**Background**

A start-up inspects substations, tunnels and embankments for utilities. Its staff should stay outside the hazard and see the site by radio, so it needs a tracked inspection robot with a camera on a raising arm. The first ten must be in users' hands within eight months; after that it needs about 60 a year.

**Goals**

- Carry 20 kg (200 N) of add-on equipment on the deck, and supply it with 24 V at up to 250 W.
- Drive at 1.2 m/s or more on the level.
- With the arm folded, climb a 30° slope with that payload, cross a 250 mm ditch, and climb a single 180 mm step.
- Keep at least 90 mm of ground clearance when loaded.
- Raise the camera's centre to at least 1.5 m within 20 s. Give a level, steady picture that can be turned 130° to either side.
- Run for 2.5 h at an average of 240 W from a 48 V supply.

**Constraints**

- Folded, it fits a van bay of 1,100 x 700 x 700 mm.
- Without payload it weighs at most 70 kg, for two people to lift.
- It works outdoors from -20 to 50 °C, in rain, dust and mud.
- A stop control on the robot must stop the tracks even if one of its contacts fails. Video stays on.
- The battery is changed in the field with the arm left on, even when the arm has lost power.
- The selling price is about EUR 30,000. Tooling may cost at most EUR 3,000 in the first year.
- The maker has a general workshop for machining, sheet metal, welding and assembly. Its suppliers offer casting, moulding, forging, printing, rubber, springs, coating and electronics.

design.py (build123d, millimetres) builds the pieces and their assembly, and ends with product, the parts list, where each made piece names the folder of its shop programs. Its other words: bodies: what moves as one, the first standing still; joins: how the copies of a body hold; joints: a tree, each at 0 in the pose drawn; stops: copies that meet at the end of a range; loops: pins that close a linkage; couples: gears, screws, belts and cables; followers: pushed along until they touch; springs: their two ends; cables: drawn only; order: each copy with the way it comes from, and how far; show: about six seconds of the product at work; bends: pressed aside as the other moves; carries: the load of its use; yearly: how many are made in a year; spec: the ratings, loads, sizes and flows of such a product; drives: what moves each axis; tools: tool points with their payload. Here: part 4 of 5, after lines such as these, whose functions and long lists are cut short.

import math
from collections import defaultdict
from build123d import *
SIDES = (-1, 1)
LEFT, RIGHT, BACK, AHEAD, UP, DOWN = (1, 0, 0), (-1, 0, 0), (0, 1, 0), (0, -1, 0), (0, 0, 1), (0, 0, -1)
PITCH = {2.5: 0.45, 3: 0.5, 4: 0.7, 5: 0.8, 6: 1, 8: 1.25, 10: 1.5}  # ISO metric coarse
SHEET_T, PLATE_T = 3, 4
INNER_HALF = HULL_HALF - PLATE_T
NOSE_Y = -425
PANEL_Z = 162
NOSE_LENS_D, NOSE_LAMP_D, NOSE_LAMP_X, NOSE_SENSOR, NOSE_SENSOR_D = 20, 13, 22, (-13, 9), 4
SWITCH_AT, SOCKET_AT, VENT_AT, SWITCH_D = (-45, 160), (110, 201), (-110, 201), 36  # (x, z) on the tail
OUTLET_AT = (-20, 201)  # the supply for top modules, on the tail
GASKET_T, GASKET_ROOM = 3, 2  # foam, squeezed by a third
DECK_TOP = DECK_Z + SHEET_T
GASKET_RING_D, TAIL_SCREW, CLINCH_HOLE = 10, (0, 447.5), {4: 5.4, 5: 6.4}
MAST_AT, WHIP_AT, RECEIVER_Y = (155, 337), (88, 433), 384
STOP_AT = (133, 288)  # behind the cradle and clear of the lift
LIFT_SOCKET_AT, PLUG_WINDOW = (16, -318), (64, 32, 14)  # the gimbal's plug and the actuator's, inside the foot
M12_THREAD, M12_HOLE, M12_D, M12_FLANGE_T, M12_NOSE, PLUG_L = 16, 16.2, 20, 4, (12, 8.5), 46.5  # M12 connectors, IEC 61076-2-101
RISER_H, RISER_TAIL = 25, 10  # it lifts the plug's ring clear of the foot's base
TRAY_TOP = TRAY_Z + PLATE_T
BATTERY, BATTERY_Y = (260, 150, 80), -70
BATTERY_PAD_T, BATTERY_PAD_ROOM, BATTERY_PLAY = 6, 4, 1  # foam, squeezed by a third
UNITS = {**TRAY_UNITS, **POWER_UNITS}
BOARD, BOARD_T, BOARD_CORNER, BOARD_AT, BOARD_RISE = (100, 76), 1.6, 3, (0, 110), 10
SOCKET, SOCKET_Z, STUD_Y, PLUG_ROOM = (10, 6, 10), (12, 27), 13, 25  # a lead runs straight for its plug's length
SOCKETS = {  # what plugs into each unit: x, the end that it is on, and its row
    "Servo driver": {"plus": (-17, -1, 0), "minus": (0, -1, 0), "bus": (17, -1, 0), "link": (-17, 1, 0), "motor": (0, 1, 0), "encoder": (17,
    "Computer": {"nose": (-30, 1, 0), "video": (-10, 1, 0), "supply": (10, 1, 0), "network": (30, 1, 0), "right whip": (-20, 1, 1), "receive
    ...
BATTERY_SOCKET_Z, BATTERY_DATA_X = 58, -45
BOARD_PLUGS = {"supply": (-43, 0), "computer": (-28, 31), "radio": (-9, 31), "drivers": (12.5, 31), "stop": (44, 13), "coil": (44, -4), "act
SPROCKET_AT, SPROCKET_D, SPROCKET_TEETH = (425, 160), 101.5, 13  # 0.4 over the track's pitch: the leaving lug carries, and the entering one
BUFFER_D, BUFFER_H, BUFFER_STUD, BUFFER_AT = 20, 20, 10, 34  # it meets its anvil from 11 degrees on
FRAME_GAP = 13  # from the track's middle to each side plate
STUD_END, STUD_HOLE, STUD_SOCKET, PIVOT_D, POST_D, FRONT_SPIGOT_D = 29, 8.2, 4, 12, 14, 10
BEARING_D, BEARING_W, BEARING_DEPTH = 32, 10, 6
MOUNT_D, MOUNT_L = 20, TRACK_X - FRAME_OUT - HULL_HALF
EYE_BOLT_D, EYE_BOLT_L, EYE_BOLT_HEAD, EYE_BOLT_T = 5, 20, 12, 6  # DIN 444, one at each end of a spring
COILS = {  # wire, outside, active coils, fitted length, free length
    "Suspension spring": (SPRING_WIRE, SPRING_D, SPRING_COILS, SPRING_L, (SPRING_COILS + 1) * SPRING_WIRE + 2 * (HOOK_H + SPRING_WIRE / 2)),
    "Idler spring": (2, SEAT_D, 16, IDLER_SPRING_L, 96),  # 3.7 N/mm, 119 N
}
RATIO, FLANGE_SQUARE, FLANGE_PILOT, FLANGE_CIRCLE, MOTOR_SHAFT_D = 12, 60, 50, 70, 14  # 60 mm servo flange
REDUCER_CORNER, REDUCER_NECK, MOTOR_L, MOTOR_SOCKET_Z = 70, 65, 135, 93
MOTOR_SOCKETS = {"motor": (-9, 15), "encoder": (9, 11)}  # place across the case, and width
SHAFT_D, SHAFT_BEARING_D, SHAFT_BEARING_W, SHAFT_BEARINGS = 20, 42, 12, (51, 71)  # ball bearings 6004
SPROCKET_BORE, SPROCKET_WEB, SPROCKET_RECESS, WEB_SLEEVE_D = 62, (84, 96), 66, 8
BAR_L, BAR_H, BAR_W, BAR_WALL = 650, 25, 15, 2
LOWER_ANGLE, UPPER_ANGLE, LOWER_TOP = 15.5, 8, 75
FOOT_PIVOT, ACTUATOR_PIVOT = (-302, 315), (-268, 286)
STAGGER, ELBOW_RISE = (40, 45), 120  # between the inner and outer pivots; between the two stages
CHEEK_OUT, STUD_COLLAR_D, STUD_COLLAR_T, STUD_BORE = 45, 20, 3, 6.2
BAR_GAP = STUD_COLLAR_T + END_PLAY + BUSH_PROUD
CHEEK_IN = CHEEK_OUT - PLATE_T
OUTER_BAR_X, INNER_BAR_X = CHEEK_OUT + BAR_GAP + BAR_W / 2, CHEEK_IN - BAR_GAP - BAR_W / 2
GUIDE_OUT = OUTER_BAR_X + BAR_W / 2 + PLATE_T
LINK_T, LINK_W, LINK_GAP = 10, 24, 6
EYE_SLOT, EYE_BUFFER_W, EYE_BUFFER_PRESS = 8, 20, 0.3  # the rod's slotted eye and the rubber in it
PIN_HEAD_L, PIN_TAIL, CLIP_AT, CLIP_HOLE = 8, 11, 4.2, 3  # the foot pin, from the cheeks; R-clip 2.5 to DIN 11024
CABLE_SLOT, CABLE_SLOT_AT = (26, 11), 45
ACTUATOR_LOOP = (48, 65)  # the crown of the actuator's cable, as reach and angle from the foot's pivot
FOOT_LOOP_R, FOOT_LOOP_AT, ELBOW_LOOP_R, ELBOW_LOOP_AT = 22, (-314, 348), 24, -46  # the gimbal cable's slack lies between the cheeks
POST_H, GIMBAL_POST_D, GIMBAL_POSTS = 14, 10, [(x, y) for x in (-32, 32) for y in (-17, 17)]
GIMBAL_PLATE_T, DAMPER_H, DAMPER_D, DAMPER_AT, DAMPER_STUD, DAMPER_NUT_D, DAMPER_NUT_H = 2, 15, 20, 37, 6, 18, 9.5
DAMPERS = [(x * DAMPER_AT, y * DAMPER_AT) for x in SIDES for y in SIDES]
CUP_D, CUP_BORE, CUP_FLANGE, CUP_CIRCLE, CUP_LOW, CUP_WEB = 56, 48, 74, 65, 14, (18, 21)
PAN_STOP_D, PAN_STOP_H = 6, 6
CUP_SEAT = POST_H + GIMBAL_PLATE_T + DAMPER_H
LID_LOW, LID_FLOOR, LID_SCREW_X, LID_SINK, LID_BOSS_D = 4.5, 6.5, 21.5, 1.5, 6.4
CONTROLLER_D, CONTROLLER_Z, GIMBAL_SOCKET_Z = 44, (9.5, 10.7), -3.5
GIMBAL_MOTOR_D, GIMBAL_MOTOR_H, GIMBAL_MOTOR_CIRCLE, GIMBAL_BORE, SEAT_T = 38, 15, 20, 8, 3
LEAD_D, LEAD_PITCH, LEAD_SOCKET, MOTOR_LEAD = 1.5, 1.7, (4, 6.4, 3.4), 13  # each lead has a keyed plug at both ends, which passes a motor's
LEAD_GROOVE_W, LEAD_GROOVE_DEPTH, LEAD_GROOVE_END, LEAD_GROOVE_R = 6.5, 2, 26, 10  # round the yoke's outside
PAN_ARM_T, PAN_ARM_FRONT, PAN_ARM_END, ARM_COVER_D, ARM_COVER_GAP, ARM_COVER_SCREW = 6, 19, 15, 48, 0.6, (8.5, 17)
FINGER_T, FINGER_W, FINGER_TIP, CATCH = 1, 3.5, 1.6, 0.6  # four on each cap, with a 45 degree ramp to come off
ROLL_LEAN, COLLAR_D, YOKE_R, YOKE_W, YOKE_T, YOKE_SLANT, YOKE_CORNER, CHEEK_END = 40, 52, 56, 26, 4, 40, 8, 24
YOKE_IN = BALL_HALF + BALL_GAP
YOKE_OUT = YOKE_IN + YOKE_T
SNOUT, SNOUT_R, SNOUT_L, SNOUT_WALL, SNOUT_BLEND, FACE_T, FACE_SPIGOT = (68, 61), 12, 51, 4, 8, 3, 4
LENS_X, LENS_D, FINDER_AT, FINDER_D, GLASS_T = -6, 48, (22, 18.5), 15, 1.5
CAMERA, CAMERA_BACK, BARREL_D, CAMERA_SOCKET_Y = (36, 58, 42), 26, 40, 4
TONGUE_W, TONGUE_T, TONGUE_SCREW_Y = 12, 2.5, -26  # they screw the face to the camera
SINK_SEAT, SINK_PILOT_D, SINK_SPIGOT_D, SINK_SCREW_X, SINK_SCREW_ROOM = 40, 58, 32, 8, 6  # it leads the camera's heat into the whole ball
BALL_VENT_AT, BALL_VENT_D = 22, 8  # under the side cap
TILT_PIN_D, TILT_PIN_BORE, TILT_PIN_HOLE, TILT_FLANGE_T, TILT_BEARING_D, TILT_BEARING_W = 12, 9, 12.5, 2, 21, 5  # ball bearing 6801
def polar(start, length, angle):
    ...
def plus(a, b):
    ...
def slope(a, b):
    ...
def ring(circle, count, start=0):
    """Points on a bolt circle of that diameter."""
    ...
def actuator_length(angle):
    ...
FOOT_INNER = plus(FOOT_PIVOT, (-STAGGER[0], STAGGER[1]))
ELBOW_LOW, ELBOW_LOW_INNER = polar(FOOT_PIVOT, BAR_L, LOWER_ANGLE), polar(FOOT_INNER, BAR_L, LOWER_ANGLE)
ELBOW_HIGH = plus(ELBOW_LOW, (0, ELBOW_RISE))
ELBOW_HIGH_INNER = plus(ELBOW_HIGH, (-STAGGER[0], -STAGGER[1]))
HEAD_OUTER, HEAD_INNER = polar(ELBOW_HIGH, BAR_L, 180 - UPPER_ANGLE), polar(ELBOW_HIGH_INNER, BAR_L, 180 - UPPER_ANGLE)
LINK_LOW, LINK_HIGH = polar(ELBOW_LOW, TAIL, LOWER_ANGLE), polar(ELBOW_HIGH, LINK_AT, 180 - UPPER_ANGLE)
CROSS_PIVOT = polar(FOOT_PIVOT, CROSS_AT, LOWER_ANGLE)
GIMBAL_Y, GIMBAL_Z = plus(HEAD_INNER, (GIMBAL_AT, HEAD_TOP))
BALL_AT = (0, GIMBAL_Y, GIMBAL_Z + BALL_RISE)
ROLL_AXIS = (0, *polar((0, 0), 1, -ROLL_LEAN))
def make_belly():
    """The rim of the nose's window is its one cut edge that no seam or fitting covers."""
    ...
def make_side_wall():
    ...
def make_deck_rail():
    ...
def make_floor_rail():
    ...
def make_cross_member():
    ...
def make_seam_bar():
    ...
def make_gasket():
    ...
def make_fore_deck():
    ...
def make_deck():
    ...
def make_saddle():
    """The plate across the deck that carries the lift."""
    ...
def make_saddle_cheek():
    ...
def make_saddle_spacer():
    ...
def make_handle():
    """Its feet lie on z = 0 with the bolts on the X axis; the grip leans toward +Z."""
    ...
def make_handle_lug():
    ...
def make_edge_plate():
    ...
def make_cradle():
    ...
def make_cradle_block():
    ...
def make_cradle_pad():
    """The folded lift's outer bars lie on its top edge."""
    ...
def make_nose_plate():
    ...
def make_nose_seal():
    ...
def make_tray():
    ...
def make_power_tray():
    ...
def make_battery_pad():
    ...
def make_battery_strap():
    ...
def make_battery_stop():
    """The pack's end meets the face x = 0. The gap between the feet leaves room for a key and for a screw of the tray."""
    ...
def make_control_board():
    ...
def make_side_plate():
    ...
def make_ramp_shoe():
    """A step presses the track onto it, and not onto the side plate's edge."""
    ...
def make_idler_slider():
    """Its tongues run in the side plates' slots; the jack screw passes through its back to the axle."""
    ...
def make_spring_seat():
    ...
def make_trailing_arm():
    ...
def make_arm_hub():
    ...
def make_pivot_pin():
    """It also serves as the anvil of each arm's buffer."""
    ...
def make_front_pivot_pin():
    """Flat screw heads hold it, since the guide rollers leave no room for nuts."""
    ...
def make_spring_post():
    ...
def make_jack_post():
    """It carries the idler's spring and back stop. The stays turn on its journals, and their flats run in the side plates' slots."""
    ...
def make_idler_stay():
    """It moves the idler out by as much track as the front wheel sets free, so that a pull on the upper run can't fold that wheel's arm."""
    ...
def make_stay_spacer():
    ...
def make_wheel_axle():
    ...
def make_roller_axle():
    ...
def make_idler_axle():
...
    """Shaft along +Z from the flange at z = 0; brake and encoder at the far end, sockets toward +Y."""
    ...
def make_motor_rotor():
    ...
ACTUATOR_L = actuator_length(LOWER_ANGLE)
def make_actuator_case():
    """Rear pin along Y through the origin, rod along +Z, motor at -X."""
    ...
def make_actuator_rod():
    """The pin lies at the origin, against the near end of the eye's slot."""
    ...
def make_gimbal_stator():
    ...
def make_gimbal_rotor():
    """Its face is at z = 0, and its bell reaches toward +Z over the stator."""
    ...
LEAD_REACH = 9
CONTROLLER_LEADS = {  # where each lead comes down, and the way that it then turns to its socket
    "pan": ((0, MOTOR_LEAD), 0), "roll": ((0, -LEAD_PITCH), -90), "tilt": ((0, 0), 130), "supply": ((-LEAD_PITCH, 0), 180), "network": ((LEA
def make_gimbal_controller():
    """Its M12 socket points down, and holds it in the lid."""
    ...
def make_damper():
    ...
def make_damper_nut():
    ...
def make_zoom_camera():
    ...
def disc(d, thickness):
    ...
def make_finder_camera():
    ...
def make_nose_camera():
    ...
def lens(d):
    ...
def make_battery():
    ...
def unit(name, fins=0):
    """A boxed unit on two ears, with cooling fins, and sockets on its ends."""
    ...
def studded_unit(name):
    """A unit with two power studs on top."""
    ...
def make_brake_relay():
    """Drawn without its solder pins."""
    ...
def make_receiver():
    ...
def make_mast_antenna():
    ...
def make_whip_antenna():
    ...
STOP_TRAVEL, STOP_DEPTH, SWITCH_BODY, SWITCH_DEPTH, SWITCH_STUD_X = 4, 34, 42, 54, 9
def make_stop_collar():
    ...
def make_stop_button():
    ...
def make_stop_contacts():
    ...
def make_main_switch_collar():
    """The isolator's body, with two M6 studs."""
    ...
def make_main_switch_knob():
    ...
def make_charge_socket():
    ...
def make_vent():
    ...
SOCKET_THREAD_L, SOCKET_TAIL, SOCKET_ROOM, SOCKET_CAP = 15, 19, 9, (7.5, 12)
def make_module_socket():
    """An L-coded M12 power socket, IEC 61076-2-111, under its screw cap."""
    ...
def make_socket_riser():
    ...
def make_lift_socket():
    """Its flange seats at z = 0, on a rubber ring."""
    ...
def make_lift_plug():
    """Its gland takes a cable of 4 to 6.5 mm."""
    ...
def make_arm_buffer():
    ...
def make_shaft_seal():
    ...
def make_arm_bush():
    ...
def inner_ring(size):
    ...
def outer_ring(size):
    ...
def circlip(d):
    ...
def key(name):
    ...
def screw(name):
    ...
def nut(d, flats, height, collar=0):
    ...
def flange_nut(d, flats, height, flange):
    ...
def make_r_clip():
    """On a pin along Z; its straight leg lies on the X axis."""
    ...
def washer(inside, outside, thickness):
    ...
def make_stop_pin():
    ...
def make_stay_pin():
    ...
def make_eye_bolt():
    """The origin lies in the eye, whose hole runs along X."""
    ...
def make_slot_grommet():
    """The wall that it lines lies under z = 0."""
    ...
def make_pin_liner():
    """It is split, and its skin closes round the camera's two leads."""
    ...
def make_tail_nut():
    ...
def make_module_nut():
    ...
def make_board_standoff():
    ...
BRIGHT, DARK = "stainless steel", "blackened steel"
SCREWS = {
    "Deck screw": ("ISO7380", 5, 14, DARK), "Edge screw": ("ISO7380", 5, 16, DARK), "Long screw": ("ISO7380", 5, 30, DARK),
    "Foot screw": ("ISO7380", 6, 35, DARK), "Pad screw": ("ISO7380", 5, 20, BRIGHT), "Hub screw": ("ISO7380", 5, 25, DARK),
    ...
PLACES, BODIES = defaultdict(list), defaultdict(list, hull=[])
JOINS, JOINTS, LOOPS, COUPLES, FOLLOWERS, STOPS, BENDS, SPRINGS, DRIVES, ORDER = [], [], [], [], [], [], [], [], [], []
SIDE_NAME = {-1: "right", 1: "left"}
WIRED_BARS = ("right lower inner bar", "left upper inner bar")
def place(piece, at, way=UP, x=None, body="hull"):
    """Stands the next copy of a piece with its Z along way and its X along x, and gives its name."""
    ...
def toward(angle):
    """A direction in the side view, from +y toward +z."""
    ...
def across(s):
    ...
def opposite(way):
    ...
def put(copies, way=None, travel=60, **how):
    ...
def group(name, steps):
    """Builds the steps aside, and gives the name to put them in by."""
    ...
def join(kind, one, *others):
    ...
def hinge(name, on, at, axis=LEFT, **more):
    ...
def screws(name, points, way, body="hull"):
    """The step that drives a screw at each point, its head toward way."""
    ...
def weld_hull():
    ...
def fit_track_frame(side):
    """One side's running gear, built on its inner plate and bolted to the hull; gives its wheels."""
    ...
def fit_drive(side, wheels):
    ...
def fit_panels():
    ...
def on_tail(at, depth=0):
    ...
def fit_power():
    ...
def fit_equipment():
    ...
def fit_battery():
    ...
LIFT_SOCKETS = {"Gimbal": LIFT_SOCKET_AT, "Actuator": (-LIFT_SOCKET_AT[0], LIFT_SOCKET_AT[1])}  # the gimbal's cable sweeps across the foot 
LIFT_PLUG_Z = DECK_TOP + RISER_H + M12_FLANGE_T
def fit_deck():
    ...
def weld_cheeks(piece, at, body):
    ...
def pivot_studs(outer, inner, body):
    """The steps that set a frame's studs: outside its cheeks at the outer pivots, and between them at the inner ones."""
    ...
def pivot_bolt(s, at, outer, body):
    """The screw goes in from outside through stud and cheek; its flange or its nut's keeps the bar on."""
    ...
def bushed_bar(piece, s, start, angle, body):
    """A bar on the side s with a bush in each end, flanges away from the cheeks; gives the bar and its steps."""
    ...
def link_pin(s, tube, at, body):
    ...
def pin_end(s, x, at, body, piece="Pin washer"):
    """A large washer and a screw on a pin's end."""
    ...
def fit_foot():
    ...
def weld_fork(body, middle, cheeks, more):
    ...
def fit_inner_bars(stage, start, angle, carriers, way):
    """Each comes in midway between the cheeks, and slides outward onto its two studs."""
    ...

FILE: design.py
def fit_lift():
    elbow = weld_fork("elbow", place("Elbow web", (-CHEEK_IN, *ELBOW_LOW), LEFT, body="elbow"), weld_cheeks("Elbow cheek", ELBOW_LOW, "elbow"),
                      pivot_studs([ELBOW_LOW, ELBOW_HIGH], [ELBOW_LOW_INNER, ELBOW_HIGH_INNER], "elbow"))
    head = weld_fork("head", place("Head front", (0, *HEAD_INNER), body="head"), weld_cheeks("Head cheek", HEAD_INNER, "head"),
                     fit_gimbal() + pivot_studs([HEAD_OUTER], [HEAD_INNER], "head"))

    way = toward(slope(ACTUATOR_PIVOT, CROSS_PIVOT))
    upward = toward(slope(ACTUATOR_PIVOT, CROSS_PIVOT) + 90)
    actuator = [place("Actuator", (0, *ACTUATOR_PIVOT), way, upward, "actuator"), place("Actuator rod", (0, *CROSS_PIVOT), way, upward, "lift")]
    buffer = place("Eye buffer", (-EYE_BUFFER_W / 2, *CROSS_PIVOT), LEFT, way, "lift")
    join("glue", actuator[1], buffer)
    BENDS.append([buffer, "Rod pin-1"])
    ORDER.extend([put(actuator, upward), put(buffer, LEFT, 30), put(place("Foot pin", (0, *ACTUATOR_PIVOT), LEFT, AHEAD), RIGHT, 110), put(place("Foot washer", (CHEEK_OUT, *ACTUATOR_PIVOT), LEFT), LEFT, 20),
                  put(place("Foot clip", (CHEEK_OUT + CLIP_AT, *ACTUATOR_PIVOT), LEFT, AHEAD), BACK, 35), put(place("Rod pin", (0, *CROSS_PIVOT), LEFT, body="lower stage"), LEFT, 90)])
    for s in SIDES:
        tube, (first, bushes) = bushed_bar("Lower bar", s, FOOT_PIVOT, LOWER_ANGLE, "lower stage")
        guide = place("Guide plate", (s * (OUTER_BAR_X + BAR_W / 2), *CROSS_PIVOT), across(s), toward(LOWER_ANGLE + (s < 0) * 180), "lower stage")
        join("weld", tube, guide)
        side_bar = group(f"{SIDE_NAME[s]} lower bar", [first, put(guide, across(s), 10), bushes, link_pin(s, tube, LINK_LOW, "lower stage")])
        ORDER.extend([put(place("Pin spacer", (s * (CHEEK_OUT + BAR_GAP), *CROSS_PIVOT), across(-s), body="lower stage"), across(s)), put(side_bar, across(s), 30),
                      *[put(elbow, LEFT, 30)] * (s < 0), *pivot_bolt(s, FOOT_PIVOT, True, "hull"), *pivot_bolt(s, ELBOW_LOW, True, "elbow"),
                      *pin_end(s, GUIDE_OUT, CROSS_PIVOT, "lower stage", "Rod washer")])
    fit_inner_bars("lower", FOOT_INNER, LOWER_ANGLE, ("hull", "elbow"), (0, 0, 100))
    for s in SIDES:
        name, link_name = f"{SIDE_NAME[s]} upper bar", f"{SIDE_NAME[s]} link"
        tube, steps = bushed_bar("Upper bar", s, ELBOW_HIGH, 180 - UPPER_ANGLE, name)
        ORDER.extend([put(group(name, steps + [link_pin(s, tube, LINK_HIGH, name)]), across(s), 30), *[put(head, LEFT, 30)] * (s < 0),
                      *pivot_bolt(s, ELBOW_HIGH, True, "elbow"), *pivot_bolt(s, HEAD_OUTER, True, "head")])
        face = OUTER_BAR_X + BAR_W / 2
        link = place("Elbow link", (s * (face + LINK_GAP), *LINK_LOW), across(s), toward(slope(LINK_LOW, LINK_HIGH)), link_name)
        bushes = [place("Link bush", (s * face, *p), across(s), body=link_name) for p in (LINK_LOW, LINK_HIGH)]
        join("press", link, *bushes)
        end = CHEEK_OUT + BAR_GAP + LINK_PIN_L
        ORDER.extend([put(group(link_name, [put(link), put(bushes, across(-s), 20)]), across(s), 30), *pin_end(s, end, LINK_LOW, "lower stage"), *pin_end(s, end, LINK_HIGH, name)])
    fit_inner_bars("upper", ELBOW_HIGH_INNER, 180 - UPPER_ANGLE, ("elbow", "head"), (0, 0, -60))

    hinge("actuator", "hull", (0, *ACTUATOR_PIVOT))
    JOINTS.append({"name": "lift", "type": "slide", "on": "actuator", "moves": "lift", "at": (0, *CROSS_PIVOT), "axis": way, "range": LIFT_RANGE})
    DRIVES.append({"joint": "lift", "by": actuator, "rated": 3000, "peak": 3000, "speed": 3.5, "brake": True})
    hinge("lower stage", "hull", (0, *FOOT_PIVOT))
    hinge("elbow", "lower stage", (0, *ELBOW_LOW))
    closed = [("lift", "lower stage", 0, CROSS_PIVOT)]
    for s in SIDES:
        label = SIDE_NAME[s]
        hinge(f"{label} lower inner bar", "hull", (s * INNER_BAR_X, *FOOT_INNER))
        hinge(f"{label} upper inner bar", "elbow", (s * INNER_BAR_X, *ELBOW_HIGH_INNER))
        hinge(f"{label} upper bar", "elbow", (s * OUTER_BAR_X, *ELBOW_HIGH))
        link_x = s * (OUTER_BAR_X + BAR_W / 2 + LINK_GAP + LINK_T / 2)
        hinge(f"{label} link", "lower stage", (link_x, *LINK_LOW))
        closed += [(f"{label} lower inner bar", "elbow", s * INNER_BAR_X, ELBOW_LOW_INNER), (f"{label} link", f"{label} upper bar", link_x, LINK_HIGH),
                   (f"{label} upper inner bar", "head", s * INNER_BAR_X, HEAD_INNER)]
    hinge("head", "right upper bar", (-OUTER_BAR_X, *HEAD_OUTER))
    closed.append(("left upper bar", "head", OUTER_BAR_X, HEAD_OUTER))
    LOOPS.extend({"between": [a, b], "at": (x, *p), "axis": LEFT} for a, b, x, p in closed)


def gimbal_motor(name, on, base, way, x, limits, seats):
    """A motor whose stator stands at base on the body before, its socket toward x; gives its two copies and the screw places behind both its seats."""
    near = Plane(base, x_dir=x, z_dir=way)
    motor = [place("Gimbal motor", base, way, x, on), place("Gimbal motor rotor", near.offset(GIMBAL_MOTOR_H).origin, opposite(way), x, name)]
    hinge(name, on, base, way, range=limits)
    DRIVES.append({"joint": name, "by": motor, "rated": 0.12, "peak": 0.2, "speed": 60})
    return motor, *[[near.from_local_coords((*p, z)) for p in MOTOR_SCREWS] for z in (-seats[0], GIMBAL_MOTOR_H + seats[1])]


def on_ball(x=0, y=0, z=0):
    return plus(BALL_AT, (x, y, z))


def on_yoke(x, y, z):
    return on_ball(*ROLL_PLANE.from_local_coords((x, y, z)))


def fit_camera():
    """The cameras on their face; they are plugged in, and then slide into the ball."""
    glass = -SNOUT_L - FACE_T + GLASS_T + 0.3
    face = place("Camera face", on_ball(0, -SNOUT_L), AHEAD, body="tilt")
    panes = [place("Lens window", on_ball(LENS_X, glass), AHEAD, body="tilt"), place("Finder window", on_ball(FINDER_AT[0], glass, FINDER_AT[1]), AHEAD, body="tilt")]
    finder = place("Finder camera", on_ball(FINDER_AT[0], FACE_SPIGOT - SNOUT_L, FINDER_AT[1]), AHEAD, body="tilt")
    join("glue", face, *panes, finder)  # bedded in elastic sealant
    return group("camera", [put(face), put(panes, AHEAD, 10), put(finder, BACK, 10), put(place("Zoom camera", on_ball(LENS_X), body="tilt"), BACK, 35),
                            *[screws("Gimbal screw", [on_ball(LENS_X, TONGUE_SCREW_Y, s * (CAMERA[2] / 2 + TONGUE_T))], (0, 0, s), "tilt") for s in SIDES]])


def fit_ball(motor, rotor_screws):
    """The empty ball with its motor and bearing; gives its group, and the bearing's inner ring."""
    shell, snout, sink = place("Camera shell", BALL_AT, LEFT, body="tilt"), place("Snout", BALL_AT, body="tilt"), place("Heat sink", BALL_AT, BACK, body="tilt")
    cup, cover = place("Motor cup", BALL_AT, LEFT, ROLL_AXIS, "tilt"), place("Bearing cover", BALL_AT, RIGHT, UP, "tilt")
    bearing = [place(f"Tilt bearing {part} ring", on_ball(-BALL_FACE), LEFT, body=body) for part, body in (("outer", "tilt"), ("inner", "roll"))]
    vent, gasket = place("Ball vent", on_ball(-BALL_FACE, 0, -BALL_VENT_AT), RIGHT, body="tilt"), place("Face gasket", on_ball(0, -SNOUT_END), AHEAD, body="tilt")
    join("glue", shell, snout, sink, cup, cover)  # epoxy, which for the sink is filled to carry heat
    join("press", cover, bearing[0])
    join("glue", cover, vent)  # self-adhesive
    join("glue", snout, gasket)  # self-adhesive
    ends = [group("motor end", [put(cup), put(motor, LEFT, 20), screws("Gimbal screw", rotor_screws, RIGHT, "tilt")]),
            group("bearing end", [put(cover), put(bearing, RIGHT, 10), put(vent, RIGHT, 10)])]
    return group("ball", [put(shell), put(sink, BACK, 20), put(snout, AHEAD, 20), put(gasket, AHEAD, 10), put(ends[0], LEFT, 25), put(ends[1], RIGHT, 15)]), bearing[1]


def fit_yoke(roll_motor, rotor_screws):
    """The leads are laid in the yoke's groove before the roll motor goes on, and through the tilt pin before the camera goes in."""
    tilt_motor, tilt_near, tilt_far = gimbal_motor("tilt", "roll", on_ball(YOKE_IN), RIGHT, ROLL_AXIS, [-30, 90], (YOKE_T, SEAT_T))
    ball, inner_ring_copy = fit_ball(tilt_motor, tilt_far)
    yoke, collar, cover = [place(piece, BALL_AT, ROLL_AXIS, body="roll") for piece in ("Yoke", "Roll collar", "Yoke cover")]
    caps, flange = [place("Side cap", BALL_AT, ROLL_AXIS, across(s), "roll") for s in SIDES], -YOKE_OUT - TILT_FLANGE_T
    pin, liner = place("Tilt pin", on_ball(-YOKE_OUT), LEFT, ROLL_AXIS, "roll"), place("Pin liner", on_ball(flange), LEFT, ROLL_AXIS, "roll")
    join("glue", collar, yoke, cover)
    join("press", pin, inner_ring_copy, liner)  # both are push fits, drawn at their nominal size
    join("snap", yoke, *caps)
    return group("yoke", [put(yoke), put(collar, ROLL_AXIS, 20), put(cover, toward(90 - ROLL_LEAN), 20), put(roll_motor, ROLL_AXIS, 20), screws("Gimbal screw", rotor_screws, opposite(ROLL_AXIS), "roll"),
                          put(ball, opposite(ROLL_AXIS), 90), screws("Cheek screw", tilt_near, LEFT, "roll"), put(pin, RIGHT, 15),
                          screws("Gimbal screw", [on_yoke(flange, *p) for p in MOTOR_SCREWS], RIGHT, "roll"), put(liner, RIGHT, 15), put(fit_camera(), AHEAD, 90),  # it meets the sink in thermal paste
                          screws("Sink screw", [on_ball(x, SINK_SEAT, z) for x, z in SINK_SCREWS], BACK, "tilt"), put(caps[0], RIGHT, 20), put(caps[1], LEFT, 20)])


def fit_gimbal():
    """Gives the steps that set it on the head. It is built and tried on the bench; motors, cameras, controller and leads all come out with a key."""
    def at(z, x=0, y=0):
        return (x, GIMBAL_Y + y, GIMBAL_Z + z)

    roll_motor, roll_near, roll_far = gimbal_motor("roll", "pan", on_yoke(0, 0, ROLL_SEAT), opposite(ROLL_AXIS), tuple(ROLL_PLANE.y_dir), [-40, 40], (PAN_ARM_T, SEAT_T))
    pan_motor, pan_near, pan_far = gimbal_motor("pan", "head", at(CUP_WEB[1]), UP, BACK, [-PAN_LIMIT, PAN_LIMIT], (SEAT_T, PAN_ARM_T))
    carrier = fit_yoke(roll_motor, roll_far)
    plate_top, flange_top = POST_H + GIMBAL_PLATE_T, CUP_SEAT + GIMBAL_PLATE_T
    *plain, front_hole = ring(CUP_CIRCLE, 4)
    arm, cap, stop = place("Pan arm", BALL_AT, body="pan"), place("Pan cap", at(0), body="pan"), place("Pan stop", at(flange_top, *front_hole), body="head")
    join("snap", arm, cap)
    STOPS.extend({"joint": "pan", "at": s * PAN_LIMIT, "between": [arm, stop]} for s in SIDES)
    lid = group("lid", [put(place("Cup lid", at(0), body="head")), put(place("Gimbal controller", at(0), body="head"), UP, 25), put(place("Connector nut", at(LID_LOW), DOWN, body="head"), DOWN, 15)])
    gimbal = group("gimbal", [
        put(place("Pan cup", at(0), body="head")), put(pan_motor, UP, 20), screws("Gimbal screw", pan_near, DOWN, "head"),
        put(place("Upper damper plate", at(CUP_SEAT), body="head"), UP, 20), screws("Plate screw", [at(flange_top, *p) for p in plain], UP, "head"),
        put(stop, UP, 10), screws("Nose screw", [at(flange_top + PAN_STOP_H, *front_hole)], UP, "head"),
        put([place("Damper", at(plate_top, *p), body="head") for p in DAMPERS], DOWN, 15), screws("Damper screw", [at(flange_top, *p) for p in DAMPERS], UP, "head"),
        put(arm, UP, 20), screws("Arm screw", pan_far, UP, "pan"), put(carrier, opposite(ROLL_AXIS), 20), screws("Arm screw", roll_near, ROLL_AXIS, "pan"),
        put(place("Arm cover", BALL_AT, ROLL_AXIS, body="pan"), ROLL_AXIS, 10), screws("Gimbal screw", [on_yoke(*p, ARM_COVER_BACK) for p in ARM_COVER_SCREWS], ROLL_AXIS, "pan"),
        put(cap, path=[(0, 0, PAN_ARM_T + FINGER_TIP + 0.2), (0, -90, 0)]), put(lid, DOWN, 20), screws("Lid screw", [at(LID_LOW + LID_SINK, *p) for p in LID_SCREWS], DOWN, "head")])
    nuts = [put([place("Damper nut", at(POST_H, *p), DOWN, body="head") for p in DAMPERS if s * p[0] > 0], path=[(0, 0, GIMBAL_PLATE_T - DAMPER_STUD - 0.2), (s * 30, 0, 0)]) for s in SIDES]
    return [put([place("Gimbal post", at(0, *p), body="head") for p in GIMBAL_POSTS], UP, 10), screws("Post screw", [at(-PLATE_T, *p) for p in GIMBAL_POSTS], DOWN, "head"),
            put(place("Lower damper plate", at(POST_H), body="head"), UP, 20), screws("Damper screw", [at(plate_top, *p) for p in GIMBAL_POSTS], UP, "head"),
            put(gimbal, UP, 40), *nuts, put(place("Gimbal plug", at(GIMBAL_SOCKET_Z), DOWN, body="head"), DOWN, 100)]


LIFT_RANGE = [round(actuator_length(angle) - ACTUATOR_L, 1) for angle in (0.1, LOWER_TOP)]

weld_hull()
fit_panels()
WHEELS = {side: fit_track_frame(side) for side in SIDES}
fit_equipment()
for side in SIDES:
    fit_drive(side, WHEELS[side])
fit_power()
fit_battery()
fit_deck()
fit_foot()
fit_lift()


# ---------------------------------------------------------------- Cables

CABLES, BEND = [], 3.3  # the bend radius in diameters
RED, DARK_LEAD, GREY, BLUE = "red plastic", "black rubber", "grey plastic", "blue plastic"


def run(body, d, *points):
    """Straight runs through the points, bent round at each corner."""
    points = [Vector(p) for p in points]
    ways = [(b - a).normalized() for a, b in zip(points, points[1:])]
    marks = [(points[0], ways[0])]
    for p, a, b in zip(points[1:], ways, ways[1:]):
        back = BEND * d * math.tan(math.radians(a.get_angle(b)) / 2)
        marks += [(p - a * back, a), (p + b * back, b)] if back > 0.1 else []
    return [[body, tuple(p), tuple(way)] for p, way in [*marks, (points[-1], ways[-1])]]


def cable(d, finish, *runs):
    CABLES.append({"d": d, "finish": finish, "through": [mark for part in runs for mark in part]})


def lead(d, finish, start, end, height, *via):
    """A lead in the hull between two terminals (point, way out, room for the plug), laid at one height through the points (x, y) or (x, y, z)."""
    def rise(point, way, room, z):
        stub = tuple(p + w * (room + 1.12 * BEND * d) for p, w in zip(point, way))
        upright = way[2] or abs(z - point[2]) > 2 * BEND * d
        return [point, *[stub] * (not way[2]), *[(*stub[:2], z)] * bool(upright)]
    via = [(*p, height)[:3] for p in via]
    cable(d, finish, run("hull", d, *rise(*start, height), *via, *rise(*end, via[-1][2] if via else height)[::-1]))


def socket(name, use, side=1):
    """Units that are fitted twice stand the same way round on both sides."""
    (_, width, _), places = UNITS[name]
    (x, y), (u, end, row) = places[side > 0 and -1], SOCKETS[name][use]
    return (x + u, y + end * (width / 2 + SOCKET[1]), TRAY_TOP + SOCKET_Z[row]), (0, end, 0), PLUG_ROOM


def stud(name, end):
    (_, _, height), [at] = UNITS[name]
    return (at[0], at[1] + end * STUD_Y, TRAY_TOP + height + 9), UP, 0


def plug(use):
    return (*plus(BOARD_AT, BOARD_PLUGS[use]), TRAY_TOP + BOARD_RISE + BOARD_T), UP, 0


def battery(x, z):
    return (x, BATTERY_Y + BATTERY[1] / 2 + 10, TRAY_TOP + BATTERY_PAD_ROOM + BATTERY_SOCKET_Z + z), BACK, PLUG_ROOM


def tail(at, depth, x):
    return on_tail(plus(at, (x, 0)), depth), AHEAD, 0


def under_deck(x, y, depth):
    return (x, y, DECK_TOP - depth), DOWN, 0


def wire_hull():
    # Each lead is drawn by itself, with room for its plug but without plug or lug; in the hull they are tied in looms
    over, under = 207, 188  # over the battery, and under the cross members
    gimbal, actuator = [under_deck(*p, SOCKET_TAIL - RISER_H) for p in LIFT_SOCKETS.values()]
    lead(5, RED, battery(12, 4), stud("Fuse holder", -1), 183)
    lead(5, RED, stud("Fuse holder", 1), tail(SWITCH_AT, SWITCH_DEPTH, SWITCH_STUD_X), 172)
    lead(5, RED, tail(SWITCH_AT, SWITCH_DEPTH, -SWITCH_STUD_X), stud("Contactor", 1), 202)
    lead(4, RED, stud("Contactor", 1), socket("Converter", "plus"), 197)
    lead(4, DARK_LEAD, battery(-2, 4), socket("Converter", "minus"), 183, (2, 170), (20, 220), (20, 300))
    lead(5, GREY, socket("Converter", "out"), plug("supply"), 166, (60, 360), (60, 200))
    lead(6, DARK_LEAD, socket("Converter", "modules"), tail(OUTLET_AT, SOCKET_THREAD_L, 0), OUTLET_AT[1])
    lead(3, RED, tail(SOCKET_AT, 14, 3), stud("Charge fuse", 1), SOCKET_AT[1])
    lead(3, RED, stud("Charge fuse", -1), stud("Fuse holder", 1), 162)
    lead(3, DARK_LEAD, tail(SOCKET_AT, 14, -3), battery(3, -4), 196, (30, 330), (30, 170), (30, 100, 175))
    lead(4, RED, stud("Contactor", -1), socket("Brake chopper", "plus"), over, (12, 0))
    lead(4, DARK_LEAD, battery(-10, 0), socket("Brake chopper", "minus"), over + 2)
    lead(4, GREY, plug("stop"), ((STOP_AT[0] - 5.8, STOP_AT[1] + 6.5, DECK_TOP + 3 - STOP_DEPTH), RIGHT, 0), 196, (72, 200), (72, STOP_AT[1] + 6.5))
    lead(3, GREY, plug("coil"), socket("Contactor", "coil"), 154)
    lead(4, GREY, plug("computer"), socket("Computer", "supply"), 158, (-140, 120), (-140, -156))
    lead(4, GREY, plug("radio"), socket("Mesh radio", "supply"), 158, (30, 165), (140, 120), (140, -156))
    lead(5, BLUE, plug("drivers"), socket("Servo driver", "bus"), 168, (111, 80))
    lead(5, BLUE, socket("Servo driver", "link"), socket("Servo driver", "bus", -1), 190, (77, 172), (-77, 100))
    lead(3, BLUE, socket("Servo driver", "link", -1), battery(BATTERY_DATA_X, 0), 182, (BATTERY_DATA_X, 110))
    lead(4, BLUE, socket("Computer", "network"), socket("Mesh radio", "network"), 164)
    lead(4, BLUE, socket("Computer", "nose"), ((0, NOSE_Y + 34.7, PANEL_Z), BACK, PLUG_ROOM), 172, (-120, -290))
    lead(4, BLUE, socket("Computer", "video"), gimbal, under - 8)  # two pairs; the supply comes from the board
    lead(4, DARK_LEAD, plug("gimbal"), gimbal, over, (-22, 0), (-22, -160), (-22, -230, under))
    lead(4, DARK_LEAD, plug("actuator"), actuator, over, (22, -160), (22, -230, under + 6))
    lead(3, DARK_LEAD, socket("Computer", "receiver"), under_deck(0, RECEIVER_Y, 10), over - 1, (-50, -120), (-50, 200))
    for s in SIDES:
        label, top = SIDE_NAME[s], SPROCKET_AT[1] + FLANGE_SQUARE / 2 + 6
        supply = socket("Servo driver", "plus", s)
        lead(5, RED, stud("Contactor", -1), supply, 201, (supply[0][0], 120))
        lead(5, DARK_LEAD, battery(8 * s - 10, -4), socket("Servo driver", "minus", s), 175, (s * 66, 58))
        for d, finish, use in ((6, DARK_LEAD, "motor"), (4, GREY, "encoder")):
            start = socket("Servo driver", use, s)[0]
            end = (s * (INNER_HALF - REDUCER_CORNER) + MOTOR_SOCKETS[use][0], SPROCKET_AT[0] - REDUCER_NECK - MOTOR_SOCKET_Z - 9, top)
            middle = (start[1] + end[1]) / 2
            cable(d, finish, run("hull", d, start, (start[0], middle, start[2]), (end[0], middle, top), end))
        lead(3, DARK_LEAD, socket("Mesh radio", f"{label} mast"), under_deck(s * MAST_AT[0], MAST_AT[1], 13), 178 - 4 * s, (s * MAST_AT[0], -160))
        lead(3, DARK_LEAD, socket("Computer", f"{label} whip"), under_deck(s * WHIP_AT[0], WHIP_AT[1], 10), over - 1, (s * 62, -120), (s * 62, 390))


def bar_way(body, s, start, angle, d):
    """In at one slot of an inner bar, along its bore, and out at the other."""
    def at(along, x):
        return (s * x, *polar(start, along, angle))
    inside, outside, lead_in = INNER_BAR_X, INNER_BAR_X - 13, CABLE_SLOT_AT + 11
    return run(body, d, at(lead_in - 22, outside), at(lead_in, inside), at(BAR_L - lead_in, inside), at(BAR_L - lead_in + 22, outside))


def slack_loop(centre, radius, turn, *places):
    """Round a centre (y, z), from +y toward +z if turn is 1. A place is (body, x, angle, drift along x)."""
    return [[body, (x, *polar(centre, radius, angle)), tuple(Vector(drift, *polar((0, 0), 1, angle + 90 * turn)).normalized())] for body, x, angle, drift in places]

def wire_lift():
    """Both are high-flex cables. They are threaded in with open ends, and then take their field-wired plugs; their loops last to the top of the lift's range."""
    top, push = LIFT_PLUG_Z + PLUG_L, slope(ACTUATOR_PIVOT, CROSS_PIVOT)
    inlet = polar(polar(ACTUATOR_PIVOT, 34, push), 17, push + 90)
    (lower, upper), between = WIRED_BARS, LIFT_SOCKET_AT[0] / 2
    crown = ["lower stage", (-between, *polar(FOOT_PIVOT, *ACTUATOR_LOOP)), tuple(Vector(0.2, 1, 0).normalized())]
    in_foot = slack_loop(FOOT_LOOP_AT, FOOT_LOOP_R, -1, ("hull", LIFT_SOCKET_AT[0], 180, -0.4), (lower, 2, 125, -1))
    in_elbow = slack_loop(plus(ELBOW_LOW, (ELBOW_LOOP_AT, ELBOW_RISE / 2)), ELBOW_LOOP_R, 1, (lower, -5, -90, 0.1), ("elbow", 0, 0, 0.1), (upper, 5, 90, 0.1))
    cable(4, DARK_LEAD, [["hull", (*LIFT_SOCKETS["Actuator"], top), UP], crown, ["actuator", (0, *inlet), toward(push - 90)]])
    cable(6, DARK_LEAD, [["hull", (*LIFT_SOCKETS["Gimbal"], top), UP]], in_foot,
          bar_way(lower, -1, FOOT_INNER, LOWER_ANGLE, 6), in_elbow, bar_way(upper, 1, ELBOW_HIGH_INNER, 180 - UPPER_ANGLE, 6),
          [["head", (0, GIMBAL_Y, GIMBAL_Z + GIMBAL_SOCKET_Z - PLUG_L), UP]])


def wire_gimbal():
    """Five plugged four-core leads run from the controller: one to each motor and two to the camera. They are loose cores where they twist in the hollow motors."""
    d, turn, depth = LEAD_D, BEND * LEAD_D + 0.1, LEAD_SOCKET[2]
    board, sunk = GIMBAL_Z + CONTROLLER_Z[1] + depth / 2, LEAD_GROOVE_DEPTH - LEAD_D / 2 - 0.15
    bow = [(0, YOKE_R - sunk + turn), (0, YOKE_R - sunk), *[c[:2] for c in yoke_back(-sunk)], (YOKE_OUT - sunk, LEAD_GROOVE_END + 1)]

    def from_board(name, top):
        (x, y), angle = CONTROLLER_LEADS[name]
        return run("head", d, (*polar((x, GIMBAL_Y + y), LEAD_REACH, angle), board), (x, GIMBAL_Y + y, board), (x, GIMBAL_Y + y, GIMBAL_Z + top))

    def along_arm(name, across_roll=0, end=ROLL_SEAT - 1):
        (x, y), _ = CONTROLLER_LEADS[name]
        inside = LEAD_D - y
        return from_board(name, CUP_WEB[1]) + run("pan", d, *[on_ball(x, *p) for p in (
            (y, PAN_SEAT + inside - turn), (y, PAN_SEAT + inside), arm_knee(inside), on_roll(ARM_BACK - inside, across_roll), on_roll(end, across_roll))])

    def round_yoke(side, y, *points):
        return run("roll", d, *[on_yoke(side * x, y, z) for x, z in (*bow, *points)])

    cable(d, DARK_LEAD, from_board("pan", CUP_WEB[1] + depth))
    cable(d, DARK_LEAD, along_arm("roll", -MOTOR_LEAD, ROLL_SEAT - depth))
    cable(d, DARK_LEAD, along_arm("tilt"), round_yoke(1, 0, (YOKE_OUT + 3, MOTOR_LEAD + 7), (YOKE_OUT + 3, MOTOR_LEAD), (YOKE_IN - depth, MOTOR_LEAD)))
    beside, over = LENS_X - CAMERA[0] / 2 - LEAD_PITCH, (CAMERA[2] + depth) / 2
    for s, name in zip(SIDES, ("network", "supply")):
        y, z = on_roll(0, s * LEAD_PITCH)
        cable(d, DARK_LEAD, along_arm(name), round_yoke(-1, -s * LEAD_PITCH, (YOKE_OUT + 6, 12), (YOKE_OUT + 6, 0), (YOKE_IN + 1, 0)),
              run("tilt", d, on_ball(beside - turn, y, z), on_ball(beside, y, z), on_ball(beside, s * CAMERA_SOCKET_Y, over), on_ball(LENS_X, s * CAMERA_SOCKET_Y, over)))
    x, z = FINDER_AT
    cable(d, DARK_LEAD, run("tilt", d, on_ball(x, FACE_SPIGOT + 10 - SNOUT_L, z), on_ball(x, TONGUE_SCREW_Y, z), on_ball(LENS_X + CAMERA[0] / 2, TONGUE_SCREW_Y, z - 4)))


wire_hull()
wire_lift()
wire_gimbal()


def copies(name, piece):
    return [at * piece for at in PLACES[name]]


if __name__ == "__main__":
    assembly = Compound(children=[
        *copies("Belly", make_belly()),  # Belly
        *copies("Side wall", make_side_wall()),  # Side wall
        *copies("Floor rail", make_floor_rail()),  # Floor rail
        *copies("Deck rail", make_deck_rail()),  # Deck rail
        *copies("Cross member", make_cross_member()),  # Cross member
        *copies("Seam bar", make_seam_bar()),  # Seam bar
        *copies("Tail nut", make_tail_nut()),  # Tail nut
        *copies("Nose seal", make_nose_seal()),  # Nose seal
        *copies("Nose plate", make_nose_plate()),  # Nose plate
        *copies("Nose camera", make_nose_camera()),  # Nose camera
        *copies("Nose lens", lens(NOSE_LENS_D)),  # Nose lens
        *copies("Nose lamp", lens(NOSE_LAMP_D)),  # Nose lamp
        *copies("Nose screw", screw("Nose screw")),  # Nose screw
        *copies("Charge socket", make_charge_socket()),  # Charge socket
        *copies("Socket nut", nut(16, 19, 3)),  # Socket nut
        *copies("Vent", make_vent()),  # Vent
        *copies("Gland nut", nut(12, 18, 6)),  # Gland nut
        *copies("Module socket", make_module_socket()),  # Module socket
        *copies("Side plate", make_side_plate()),  # Side plate
        *copies("Pivot pin", make_pivot_pin()),  # Pivot pin
        *copies("Front pivot pin", make_front_pivot_pin()),  # Front pivot pin
        *copies("Front pivot screw", screw("Front pivot screw")),  # Front pivot screw
        *copies("Spring post", make_spring_post()),  # Spring post
        *copies("Eye bolt", make_eye_bolt()),  # Eye bolt
        *copies("Jack post", make_jack_post()),  # Jack post
        *copies("Roller axle", make_roller_axle()),  # Roller axle
        *copies("Trailing arm", make_trailing_arm()),  # Trailing arm
        *copies("Arm hub", make_arm_hub()),  # Arm hub
        *copies("Arm bush", make_arm_bush()),  # Arm bush
        *copies("Wheel axle", make_wheel_axle()),  # Wheel axle
        *copies("Stop pin", make_stop_pin()),  # Stop pin
        *copies("Arm buffer", make_arm_buffer()),  # Arm buffer
        *copies("Suspension spring", make_suspension_spring()),  # Suspension spring
        *copies("Stay pin", make_stay_pin()),  # Stay pin
        *copies("Stay spacer", make_stay_spacer()),  # Stay spacer
        *copies("Idler stay", make_idler_stay()),  # Idler stay
        *copies("Idler slider", make_idler_slider()),  # Idler slider
        *copies("Idler axle", make_idler_axle()),  # Idler axle
        *copies("Spring seat", make_spring_seat()),  # Spring seat
        *copies("Idler spring", make_idler_spring()),  # Idler spring
        *copies("Frame nut", nut(8, 13, 6.8, 2.4)),  # Frame nut
        *copies("Axle spacer", make_axle_spacer()),  # Axle spacer
        *copies("Road wheel", make_road_wheel()),  # Road wheel
        *copies("Wheel bearing outer ring", outer_ring(6201)),  # Wheel bearing outer ring
        *copies("Wheel bearing inner ring", inner_ring(6201)),  # Wheel bearing inner ring
        *copies("Wheel circlip", circlip(BEARING_D)),  # Wheel circlip
        *copies("Axle nut", nut(10, 16, 8.4, 3)),  # Axle nut
        *copies("Upper roller", make_upper_roller()),  # Upper roller
        *copies("Guide roller", make_guide_roller()),  # Guide roller
        *copies("Ramp shoe", make_ramp_shoe()),  # Ramp shoe
        *copies("Shoe screw", screw("Shoe screw")),  # Shoe screw
        *copies("Jack screw", screw("Jack screw")),  # Jack screw
        *copies("Frame mount", make_frame_mount()),  # Frame mount
        *copies("Mount screw", screw("Mount screw")),  # Mount screw
        *copies("Tray", make_tray()),  # Tray
        *copies("Power tray", make_power_tray()),  # Power tray
        *copies("Servo driver", unit("Servo driver", 7)),  # Servo driver
        *copies("Contactor", studded_unit("Contactor")),  # Contactor
        *copies("Fuse holder", studded_unit("Fuse holder")),  # Fuse holder
        *copies("Charge fuse", studded_unit("Charge fuse")),  # Charge fuse
        *copies("Brake chopper", unit("Brake chopper", 5)),  # Brake chopper
        *copies("Computer", unit("Computer", 11)),  # Computer
        *copies("Converter", unit("Converter", 10)),  # Converter
        *copies("Mesh radio", unit("Mesh radio", 11)),  # Mesh radio
        *copies("Unit screw", screw("Unit screw")),  # Unit screw
        *copies("Board standoff", make_board_standoff()),  # Board standoff
        *copies("Control board", make_control_board()),  # Control board
        *copies("Brake relay", make_brake_relay()),  # Brake relay
        *copies("Plate screw", screw("Plate screw")),  # Plate screw
        *copies("Tray screw", screw("Tray screw")),  # Tray screw
        *copies("Sprocket shaft", make_sprocket_shaft()),  # Sprocket shaft
        *copies("Sleeve key", key("Sleeve key")),  # Sleeve key
        *copies("Hub key", key("Hub key")),  # Hub key
        *copies("Shaft bearing outer ring", outer_ring(6004)),  # Shaft bearing outer ring
        *copies("Shaft bearing inner ring", inner_ring(6004)),  # Shaft bearing inner ring
        *copies("Bearing housing", make_bearing_housing()),  # Bearing housing
        *copies("Housing circlip", circlip(SHAFT_BEARING_D)),  # Housing circlip
        *copies("Shaft seal", make_shaft_seal()),  # Shaft seal
        *copies("Coupling sleeve", make_coupling_sleeve()),  # Coupling sleeve
        *copies("Reducer case", make_reducer_case()),  # Reducer case
        *copies("Reducer output", make_reducer_output()),  # Reducer output
        *copies("Reducer input", make_reducer_input()),  # Reducer input
        *copies("Drive motor", make_motor_case()),  # Drive motor
        *copies("Drive motor rotor", make_motor_rotor()),  # Drive motor rotor
        *copies("Clamp screw", screw("Clamp screw")),  # Clamp screw
        *copies("Motor screw", screw("Motor screw")),  # Motor screw
        *copies("Sprocket", make_sprocket()),  # Sprocket
        *copies("Sprocket hub", make_sprocket_hub()),  # Sprocket hub
        *copies("Hub screw", screw("Hub screw")),  # Hub screw
        *copies("Web sleeve", washer(5.3, WEB_SLEEVE_D, SPROCKET_WEB[1] - SPROCKET_WEB[0])),  # Web sleeve
        *copies("Hub nut", flange_nut(5, 8, 5, 11.8)),  # Hub nut
        *copies("Track", make_track()),  # Track
        *copies("Housing screw", screw("Housing screw")),  # Housing screw
        *copies("Hub cap", make_hub_cap()),  # Hub cap
        *copies("Cap screw", screw("Cap screw")),  # Cap screw
        *copies("Stop collar", make_stop_collar()),  # Stop collar
        *copies("Stop button", make_stop_button()),  # Stop button
        *copies("Stop nut", washer(16, 20, 4)),  # Stop nut
        *copies("Stop contacts", make_stop_contacts()),  # Stop contacts
        *copies("Main switch collar", make_main_switch_collar()),  # Main switch collar
        *copies("Main switch knob", make_main_switch_knob()),  # Main switch knob
        *copies("Main switch nut", washer(SWITCH_D, 44, 6)),  # Main switch nut
        *copies("Battery pad", make_battery_pad()),  # Battery pad
        *copies("Battery", make_battery()),  # Battery
        *copies("Battery strap", make_battery_strap()),  # Battery strap
        *copies("Battery stop", make_battery_stop()),  # Battery stop
        *copies("Fore deck", make_fore_deck()),  # Fore deck
        *copies("Socket riser", make_socket_riser()),  # Socket riser
        *copies("Connector nut", nut(M12_THREAD, 19, 3)),  # Connector nut
        *copies("Gimbal socket", make_lift_socket()),  # Gimbal socket
        *copies("Actuator socket", make_lift_socket()),  # Actuator socket
        *copies("Gimbal plug", make_lift_plug()),  # Gimbal plug
        *copies("Actuator plug", make_lift_plug()),  # Actuator plug
        *copies("Deck", make_deck()),  # Deck
        *copies("Module nut", make_module_nut()),  # Module nut
        *copies("Mast antenna", make_mast_antenna()),  # Mast antenna
        *copies("Mast nut", nut(10, 16, 5)),  # Mast nut
        *copies("Whip antenna", make_whip_antenna()),  # Whip antenna
        *copies("Whip nut", nut(6, 10, 3.2)),  # Whip nut
        *copies("Satellite receiver", make_receiver()),  # Satellite receiver
        *copies("Cradle block", make_cradle_block()),  # Cradle block
        *copies("Cradle", make_cradle()),  # Cradle
        *copies("Long screw", screw("Long screw")),  # Long screw
        *copies("Cradle nut", nut(5, 8, 4.7, 1.5)),  # Cradle nut
        *copies("Cradle pad", make_cradle_pad()),  # Cradle pad
        *copies("Pad screw", screw("Pad screw")),  # Pad screw
        *copies("Gasket", make_gasket()),  # Gasket
        *copies("Gasket ring", washer(6.2, GASKET_RING_D, GASKET_ROOM)),  # Gasket ring
        *copies("Deck screw", screw("Deck screw")),  # Deck screw
        *copies("Edge plate", make_edge_plate()),  # Edge plate
        *copies("Handle lug", make_handle_lug()),  # Handle lug
        *copies("Edge screw", screw("Edge screw")),  # Edge screw
        *copies("Handle", make_handle()),  # Handle
        *copies("Handle screw", screw("Handle screw")),  # Handle screw
        *copies("Saddle spacer", make_saddle_spacer()),  # Saddle spacer
        *copies("Saddle", make_saddle()),  # Saddle
        *copies("Saddle cheek", make_saddle_cheek()),  # Saddle cheek
        *copies("Foot base", make_foot_base()),  # Foot base
        *copies("Foot front", make_foot_front()),  # Foot front
        *copies("Foot cheek", make_foot_cheek()),  # Foot cheek
        *copies("Foot rib", make_foot_rib()),  # Foot rib
        *copies("Pin boss", make_pin_boss()),  # Pin boss
        *copies("Head rest", make_head_rest()),  # Head rest
        *copies("Foot screw", screw("Foot screw")),  # Foot screw
        *copies("Elbow web", make_elbow_web()),  # Elbow web
        *copies("Elbow cheek", make_elbow_cheek()),  # Elbow cheek
        *copies("Head front", make_head_front()),  # Head front
        *copies("Head cheek", make_head_cheek()),  # Head cheek
        *copies("Actuator", make_actuator_case()),  # Actuator
        *copies("Actuator rod", make_actuator_rod()),  # Actuator rod
        *copies("Eye buffer", make_eye_buffer()),  # Eye buffer
        *copies("Pin spacer", make_pin_spacer()),  # Pin spacer
        *copies("Foot pin", make_foot_pin()),  # Foot pin
        *copies("Foot washer", washer(13, 24, 2.5)),  # Foot washer
        *copies("Foot clip", make_r_clip()),  # Foot clip
        *copies("Pin washer", washer(6.4, 18, 1.6)),  # Pin washer
        *copies("Pin screw", screw("Pin screw")),  # Pin screw
        *copies("Rod pin", make_rod_pin()),  # Rod pin
        *copies("Lower bar", make_lower_bar()),  # Lower bar
        *copies("Bar bush", make_bar_bush()),  # Bar bush
        *copies("Guide plate", make_guide_plate()),  # Guide plate
        *copies("Link pin", make_link_pin()),  # Link pin
        *copies("Pivot stud", make_pivot_stud()),  # Pivot stud
        *copies("Pivot screw", screw("Pivot screw")),  # Pivot screw
        *copies("Pivot nut", flange_nut(6, 10, 6, 14.2)),  # Pivot nut
        *copies("Rod washer", washer(6.4, 18, 1.6)),  # Rod washer
        *copies("Inner bar", make_inner_bar()),  # Inner bar
        *copies("Slot grommet", make_slot_grommet()),  # Slot grommet
        *copies("Upper bar", make_upper_bar()),  # Upper bar
        *copies("Elbow link", make_elbow_link()),  # Elbow link
        *copies("Link bush", make_link_bush()),  # Link bush
        *copies("Gimbal motor", make_gimbal_stator()),  # Gimbal motor
        *copies("Gimbal motor rotor", make_gimbal_rotor()),  # Gimbal motor rotor
        *copies("Camera face", make_camera_face()),  # Camera face
        *copies("Lens window", disc(LENS_D, GLASS_T)),  # Lens window
        *copies("Finder window", disc(FINDER_D, GLASS_T)),  # Finder window
        *copies("Finder camera", make_finder_camera()),  # Finder camera
        *copies("Camera shell", make_camera_shell()),  # Camera shell
        *copies("Tilt bearing outer ring", outer_ring(6801)),  # Tilt bearing outer ring
        *copies("Tilt bearing inner ring", inner_ring(6801)),  # Tilt bearing inner ring
        *copies("Gimbal screw", screw("Gimbal screw")),  # Gimbal screw
        *copies("Zoom camera", make_zoom_camera()),  # Zoom camera
        *copies("Heat sink", make_heat_sink()),  # Heat sink
        *copies("Sink screw", screw("Sink screw")),  # Sink screw
        *copies("Ball vent", disc(BALL_VENT_D, 0.3)),  # Ball vent
        *copies("Motor cup", make_motor_cup()),  # Motor cup
        *copies("Bearing cover", make_bearing_cover()),  # Bearing cover
        *copies("Snout", make_snout()),  # Snout
        *copies("Face gasket", make_face_gasket()),  # Face gasket
        *copies("Cheek screw", screw("Cheek screw")),  # Cheek screw
        *copies("Roll collar", make_roll_collar()),  # Roll collar
        *copies("Yoke", make_yoke()),  # Yoke
        *copies("Yoke cover", make_yoke_cover()),  # Yoke cover
        *copies("Tilt pin", make_tilt_pin()),  # Tilt pin
        *copies("Side cap", make_side_cap()),  # Side cap
        *copies("Pin liner", make_pin_liner()),  # Pin liner
        *copies("Pan cup", make_pan_cup()),  # Pan cup
        *copies("Gimbal controller", make_gimbal_controller()),  # Gimbal controller
        *copies("Cup lid", make_cup_lid()),  # Cup lid
        *copies("Lid screw", screw("Lid screw")),  # Lid screw
        *copies("Upper damper plate", make_upper_damper_plate()),  # Upper damper plate
        *copies("Pan arm", make_pan_arm()),  # Pan arm
        *copies("Arm screw", screw("Arm screw")),  # Arm screw
        *copies("Arm cover", make_arm_cover()),  # Arm cover
        *copies("Pan cap", make_pan_cap()),  # Pan cap
        *copies("Pan stop", washer(3.2, PAN_STOP_D, PAN_STOP_H)),  # Pan stop
        *copies("Lower damper plate", make_lower_damper_plate()),  # Lower damper plate
        *copies("Damper", make_damper()),  # Damper
        *copies("Damper nut", make_damper_nut()),  # Damper nut
        *copies("Gimbal post", make_gimbal_post()),  # Gimbal post
        *copies("Post screw", screw("Post screw")),  # Post screw
        *copies("Damper screw", screw("Damper screw")),  # Damper screw
    ])


def made(material, finish, *names, **more):
    return {name: {"folder": name.lower().replace(" ", "_"), "material": material, "finish": finish, **more} for name in names}


def bought(what, material, finish, grams, threads=(), **more):
    return {"bought": what, "material": material, "finish": finish, "grams": grams, **({"threads": list(threads)} if threads else {}), **more}


def thread(d, start, way, length, male=False, pitch=None):
    return {"male": male, "d": d, "pitch": pitch or PITCH[d], "from": tuple(start), "to": tuple(p + length * w for p, w in zip(start, way))}


def panel_thread(d, pitch, length):
    return [thread(d, (0, 0, 0), DOWN, length, True, pitch)]


SHEET, BAR, ACETAL, NYLON, STAINLESS = "aluminium 5052-H32", "aluminium 6061-T6", "acetal (POM)", "PA12", "stainless steel 303"
BLACK, WHITE, ANODISED = "black paint", "#e4e4e4 paint", "#1e1e20 anodised aluminium"
REDUCER = "right-angle planetary reducer, 60 mm flange, 12:1, 40 N m, keyed 14 mm output"
MOTOR = "brushless servo motor 60 mm, 48 V 400 W, 1.27 N m, 3000 rpm, with encoder and 1.3 N m spring brake"
ACTUATOR = "electric linear actuator 24 V 2 A, 3000 N, 3.5 mm/s, stroke 60, slotted rod eye, self-locking lead screw that holds 4500 N, adjustable end switches and potentiometer"
GIMBAL_MOTOR = "brushless gimbal motor 38 x 15, 24 V, 0.12 N m, 8 mm hollow shaft, with sealed bearings, potted windings, encoder and driver, and a 4-pin socket"
NOSE_CAMERA = "sealed night-vision network camera, 137 x 74 degrees, 24 V 5 W, with two infrared lamps"
STOP = "emergency stop switch 16 mm, latching 30 mm mushroom head, 2 NC, 5 A, IP65"
SWITCH = "rotary battery isolator, 60 V DC 100 A, two M6 studs, for a 36 mm hole, IP67"
CHARGE = "charge socket 16 mm, 2 shrouded female contacts, 10 A, IP68, with cap"
CONTACTS = {"Gimbal": ("8 pins", "30 V, 2 A"), "Actuator": ("5 pins", "60 V, 4 A")}
SCREW_LOCK = {"Unit screw": "nylon patch", "Jack screw": "nylon patch"}  # where liquid thread lock would crack a plastic case, or the screw is set again
FLANGE_HOLES = ring(FLANGE_CIRCLE, 4, 45)
STUD_THREADS = [thread(8, (0, 0, s * STUD_END), (0, 0, -s), STUD_END - FRAME_GAP - 2, True) for s in SIDES]

PIECES = {
    **made(SHEET, BLACK, "Belly", "Side wall", "Fore deck", "Deck", "Saddle", "Saddle cheek", "Edge plate", "Cradle", "Nose plate", "Foot base", "Foot cheek",
           "Foot front", "Elbow cheek", "Elbow web", "Head cheek", "Head front", "Guide plate"),
    **made(SHEET, ANODISED, "Handle", "Lower damper plate", "Upper damper plate", "Pan arm"),
    **made(SHEET, "aluminium", "Tray", "Power tray", "Battery strap", "Battery stop"),
    **made(BAR, BLACK, "Deck rail", "Floor rail", "Cross member", "Seam bar", "Lower bar", "Upper bar", "Inner bar", "Elbow link", "Pin boss", "Foot rib"),
    **made(BAR, ANODISED, "Saddle spacer", "Handle lug", "Cradle block", "Trailing arm", "Arm hub", "Axle spacer", "Bearing housing", "Gimbal post"),
    **made(BAR, ANODISED, "Frame mount", threads=[thread(8, (0, 0, 0), UP, MOUNT_THREAD), thread(8, (0, 0, MOUNT_L), DOWN, MOUNT_THREAD)]),
    **made(BAR, "aluminium", "Side plate", "Sprocket hub", "Pin spacer", "Tilt pin", "Motor cup", "Bearing cover"),
    **made(BAR, "#8c8c8e anodised aluminium", "Hub cap", "Pan cup"),
    **made(BAR, WHITE, "Camera shell", "Heat sink", "Yoke"),
    **made("steel C45", DARK, "Front pivot pin", "Wheel axle", "Roller axle", "Idler axle", "Coupling sleeve"),
    **made("steel C45", DARK, "Pivot pin", "Spring post", threads=STUD_THREADS),
    **made("stainless steel 304", BRIGHT, "Sprocket shaft", "Idler stay"),
    **made("phosphor bronze", "bronze", "Jack post"),
    **made(STAINLESS, BRIGHT, "Pivot stud", "Link pin"),
    **made("stainless steel 420", BRIGHT, "Rod pin", "Foot pin"),
    **made("spring steel", BLACK, *COILS),
    **made(ACETAL, "black plastic", "Road wheel", "Upper roller", "Guide roller", "Ramp shoe", "Idler slider", "Spring seat", "Stay spacer", "Sprocket", "Bar bush", "Link bush"),
    **made(ACETAL, "white plastic", "Cradle pad"),
    **made(NYLON, WHITE, "Snout", "Side cap", "Yoke cover"),
    **made(NYLON, "#9c9c9e paint", "Pan cap"),
    **made(NYLON, "#606062 paint", "Roll collar", "Camera face"),
    **made(NYLON, "#2c2c2e paint", "Arm cover", "Cup lid"),
    **made("foam", "black foam", "Gasket", "Battery pad", "Face gasket"),
    **made("rubber EPDM", "black rubber", "Nose seal", "Head rest", "Eye buffer"),
    **made("FR4", "green", "Control board"),
    **{name: {"bought": f"{standard} M{d}x{length} with {SCREW_LOCK.get(name, 'thread lock')}", "finish": finish} for name, (standard, d, length, finish) in SCREWS.items() if standard != "ISO7380-2"},
    **{name: bought(f"flanged button head screw ISO 7380-2, M6 x {SCREWS[name][2]}, with thread lock", material, SCREWS[name][3], grams, panel_thread(6, 1, SCREWS[name][2]))
       for name, material, grams in (("Pivot screw", BRIGHT, 8.3), ("Front pivot screw", "steel", 4.2))},
    **{f"{name} bearing {part} ring": {"bought": f"BEARING {size}", "finish": "bright steel"} for name, size in (("Wheel", 6201), ("Shaft", 6004), ("Tilt", 6801)) for part in ("inner", "outer")},
    **{name: {"bought": what, "finish": finish} for name, what, finish in (
        ("Axle nut", "ISO7040 M10", DARK), ("Frame nut", "ISO7040 M8", DARK), ("Cradle nut", "ISO7040 M5", BRIGHT),
        ("Gland nut", "ISO4035 M12x1.5", BRIGHT), ("Mast nut", "ISO4035 M10x0.75", BRIGHT), ("Whip nut", "ISO4035 M6x0.75", BRIGHT),
        ("Tail nut", "CLINCH M5", "zinc steel"), ("Foot washer", "ISO7089 M12", BRIGHT))},
    "Stop pin": bought("slotted spring pin ISO 8752, 8 x 40, heavy", "spring steel", DARK, 9.5),
    "Stay pin": bought("grooved pin ISO 8742, 8 x 40, grooves in the middle third", "steel", DARK, 15.5),
    "Eye bolt": bought("eye bolt DIN 444 LB, M5 x 20, 8.8", "steel", DARK, 4.2, [thread(EYE_BOLT_D, (0, 0, -EYE_BOLT_L), UP, EYE_BOLT_L - EYE_BOLT_HEAD / 2, True)]),
    "Slot grommet": bought("oval grommet for a slot 26 x 11 in a 2 mm wall", "rubber", "black rubber", 0.4),
    "Pin washer": bought("large washer DIN 9021 M6, stainless", BRIGHT, BRIGHT, 2.8),
    "Rod washer": bought("large washer DIN 9021 M6, black zinc", "steel", DARK, 2.8),
    "Gasket ring": bought("aluminium round spacer M6 x 2, plain, outside 10", "aluminium", "aluminium", 0.3),
    "Module nut": bought("self-clinching blind nut M4, zinc-plated", "steel", "zinc steel", 1.4, [thread(4, (0, 0, -1.4), UP, 7.1)]),
    "Hub nut": bought("serrated flange nut DIN 6923 M5, zinc-plated", "steel", "zinc steel", 1.8, [thread(5, (0, 0, 0), UP, 5)]),
    "Pivot nut": bought("flange nut DIN 6923 M6, stainless", BRIGHT, BRIGHT, 3.8, [thread(6, (0, 0, 0), UP, 6)]),
    "Web sleeve": bought("steel round spacer M5 x 12, plain, outside 8, zinc-plated", "steel", "zinc steel", 2.6),
    "Pan stop": bought("aluminium round spacer M3 x 6, plain, outside 6, black", "aluminium", ANODISED, 0.3),
    "Foot clip": bought("R-clip 2.5 mm, for 9 to 13 mm pin, DIN11024, stainless A2", "stainless spring steel", BRIGHT, 4.1, flexible=True),
    "Arm buffer": bought("rubber buffer 20 x 20, one stud M6 x 10, 55 Shore A", "rubber", "black rubber", 12, panel_thread(6, 1, BUFFER_STUD)),
    "Damper nut": bought("knurled nut M4, 18 x 9.5, black, with thread lock", "aluminium", ANODISED, 6, [thread(4, (0, 0, 0), UP, DAMPER_NUT_H)]),
    "Ball vent": bought("membrane vent 8 mm on a self-adhesive polyester ring", "PET", "white plastic", 0.05),
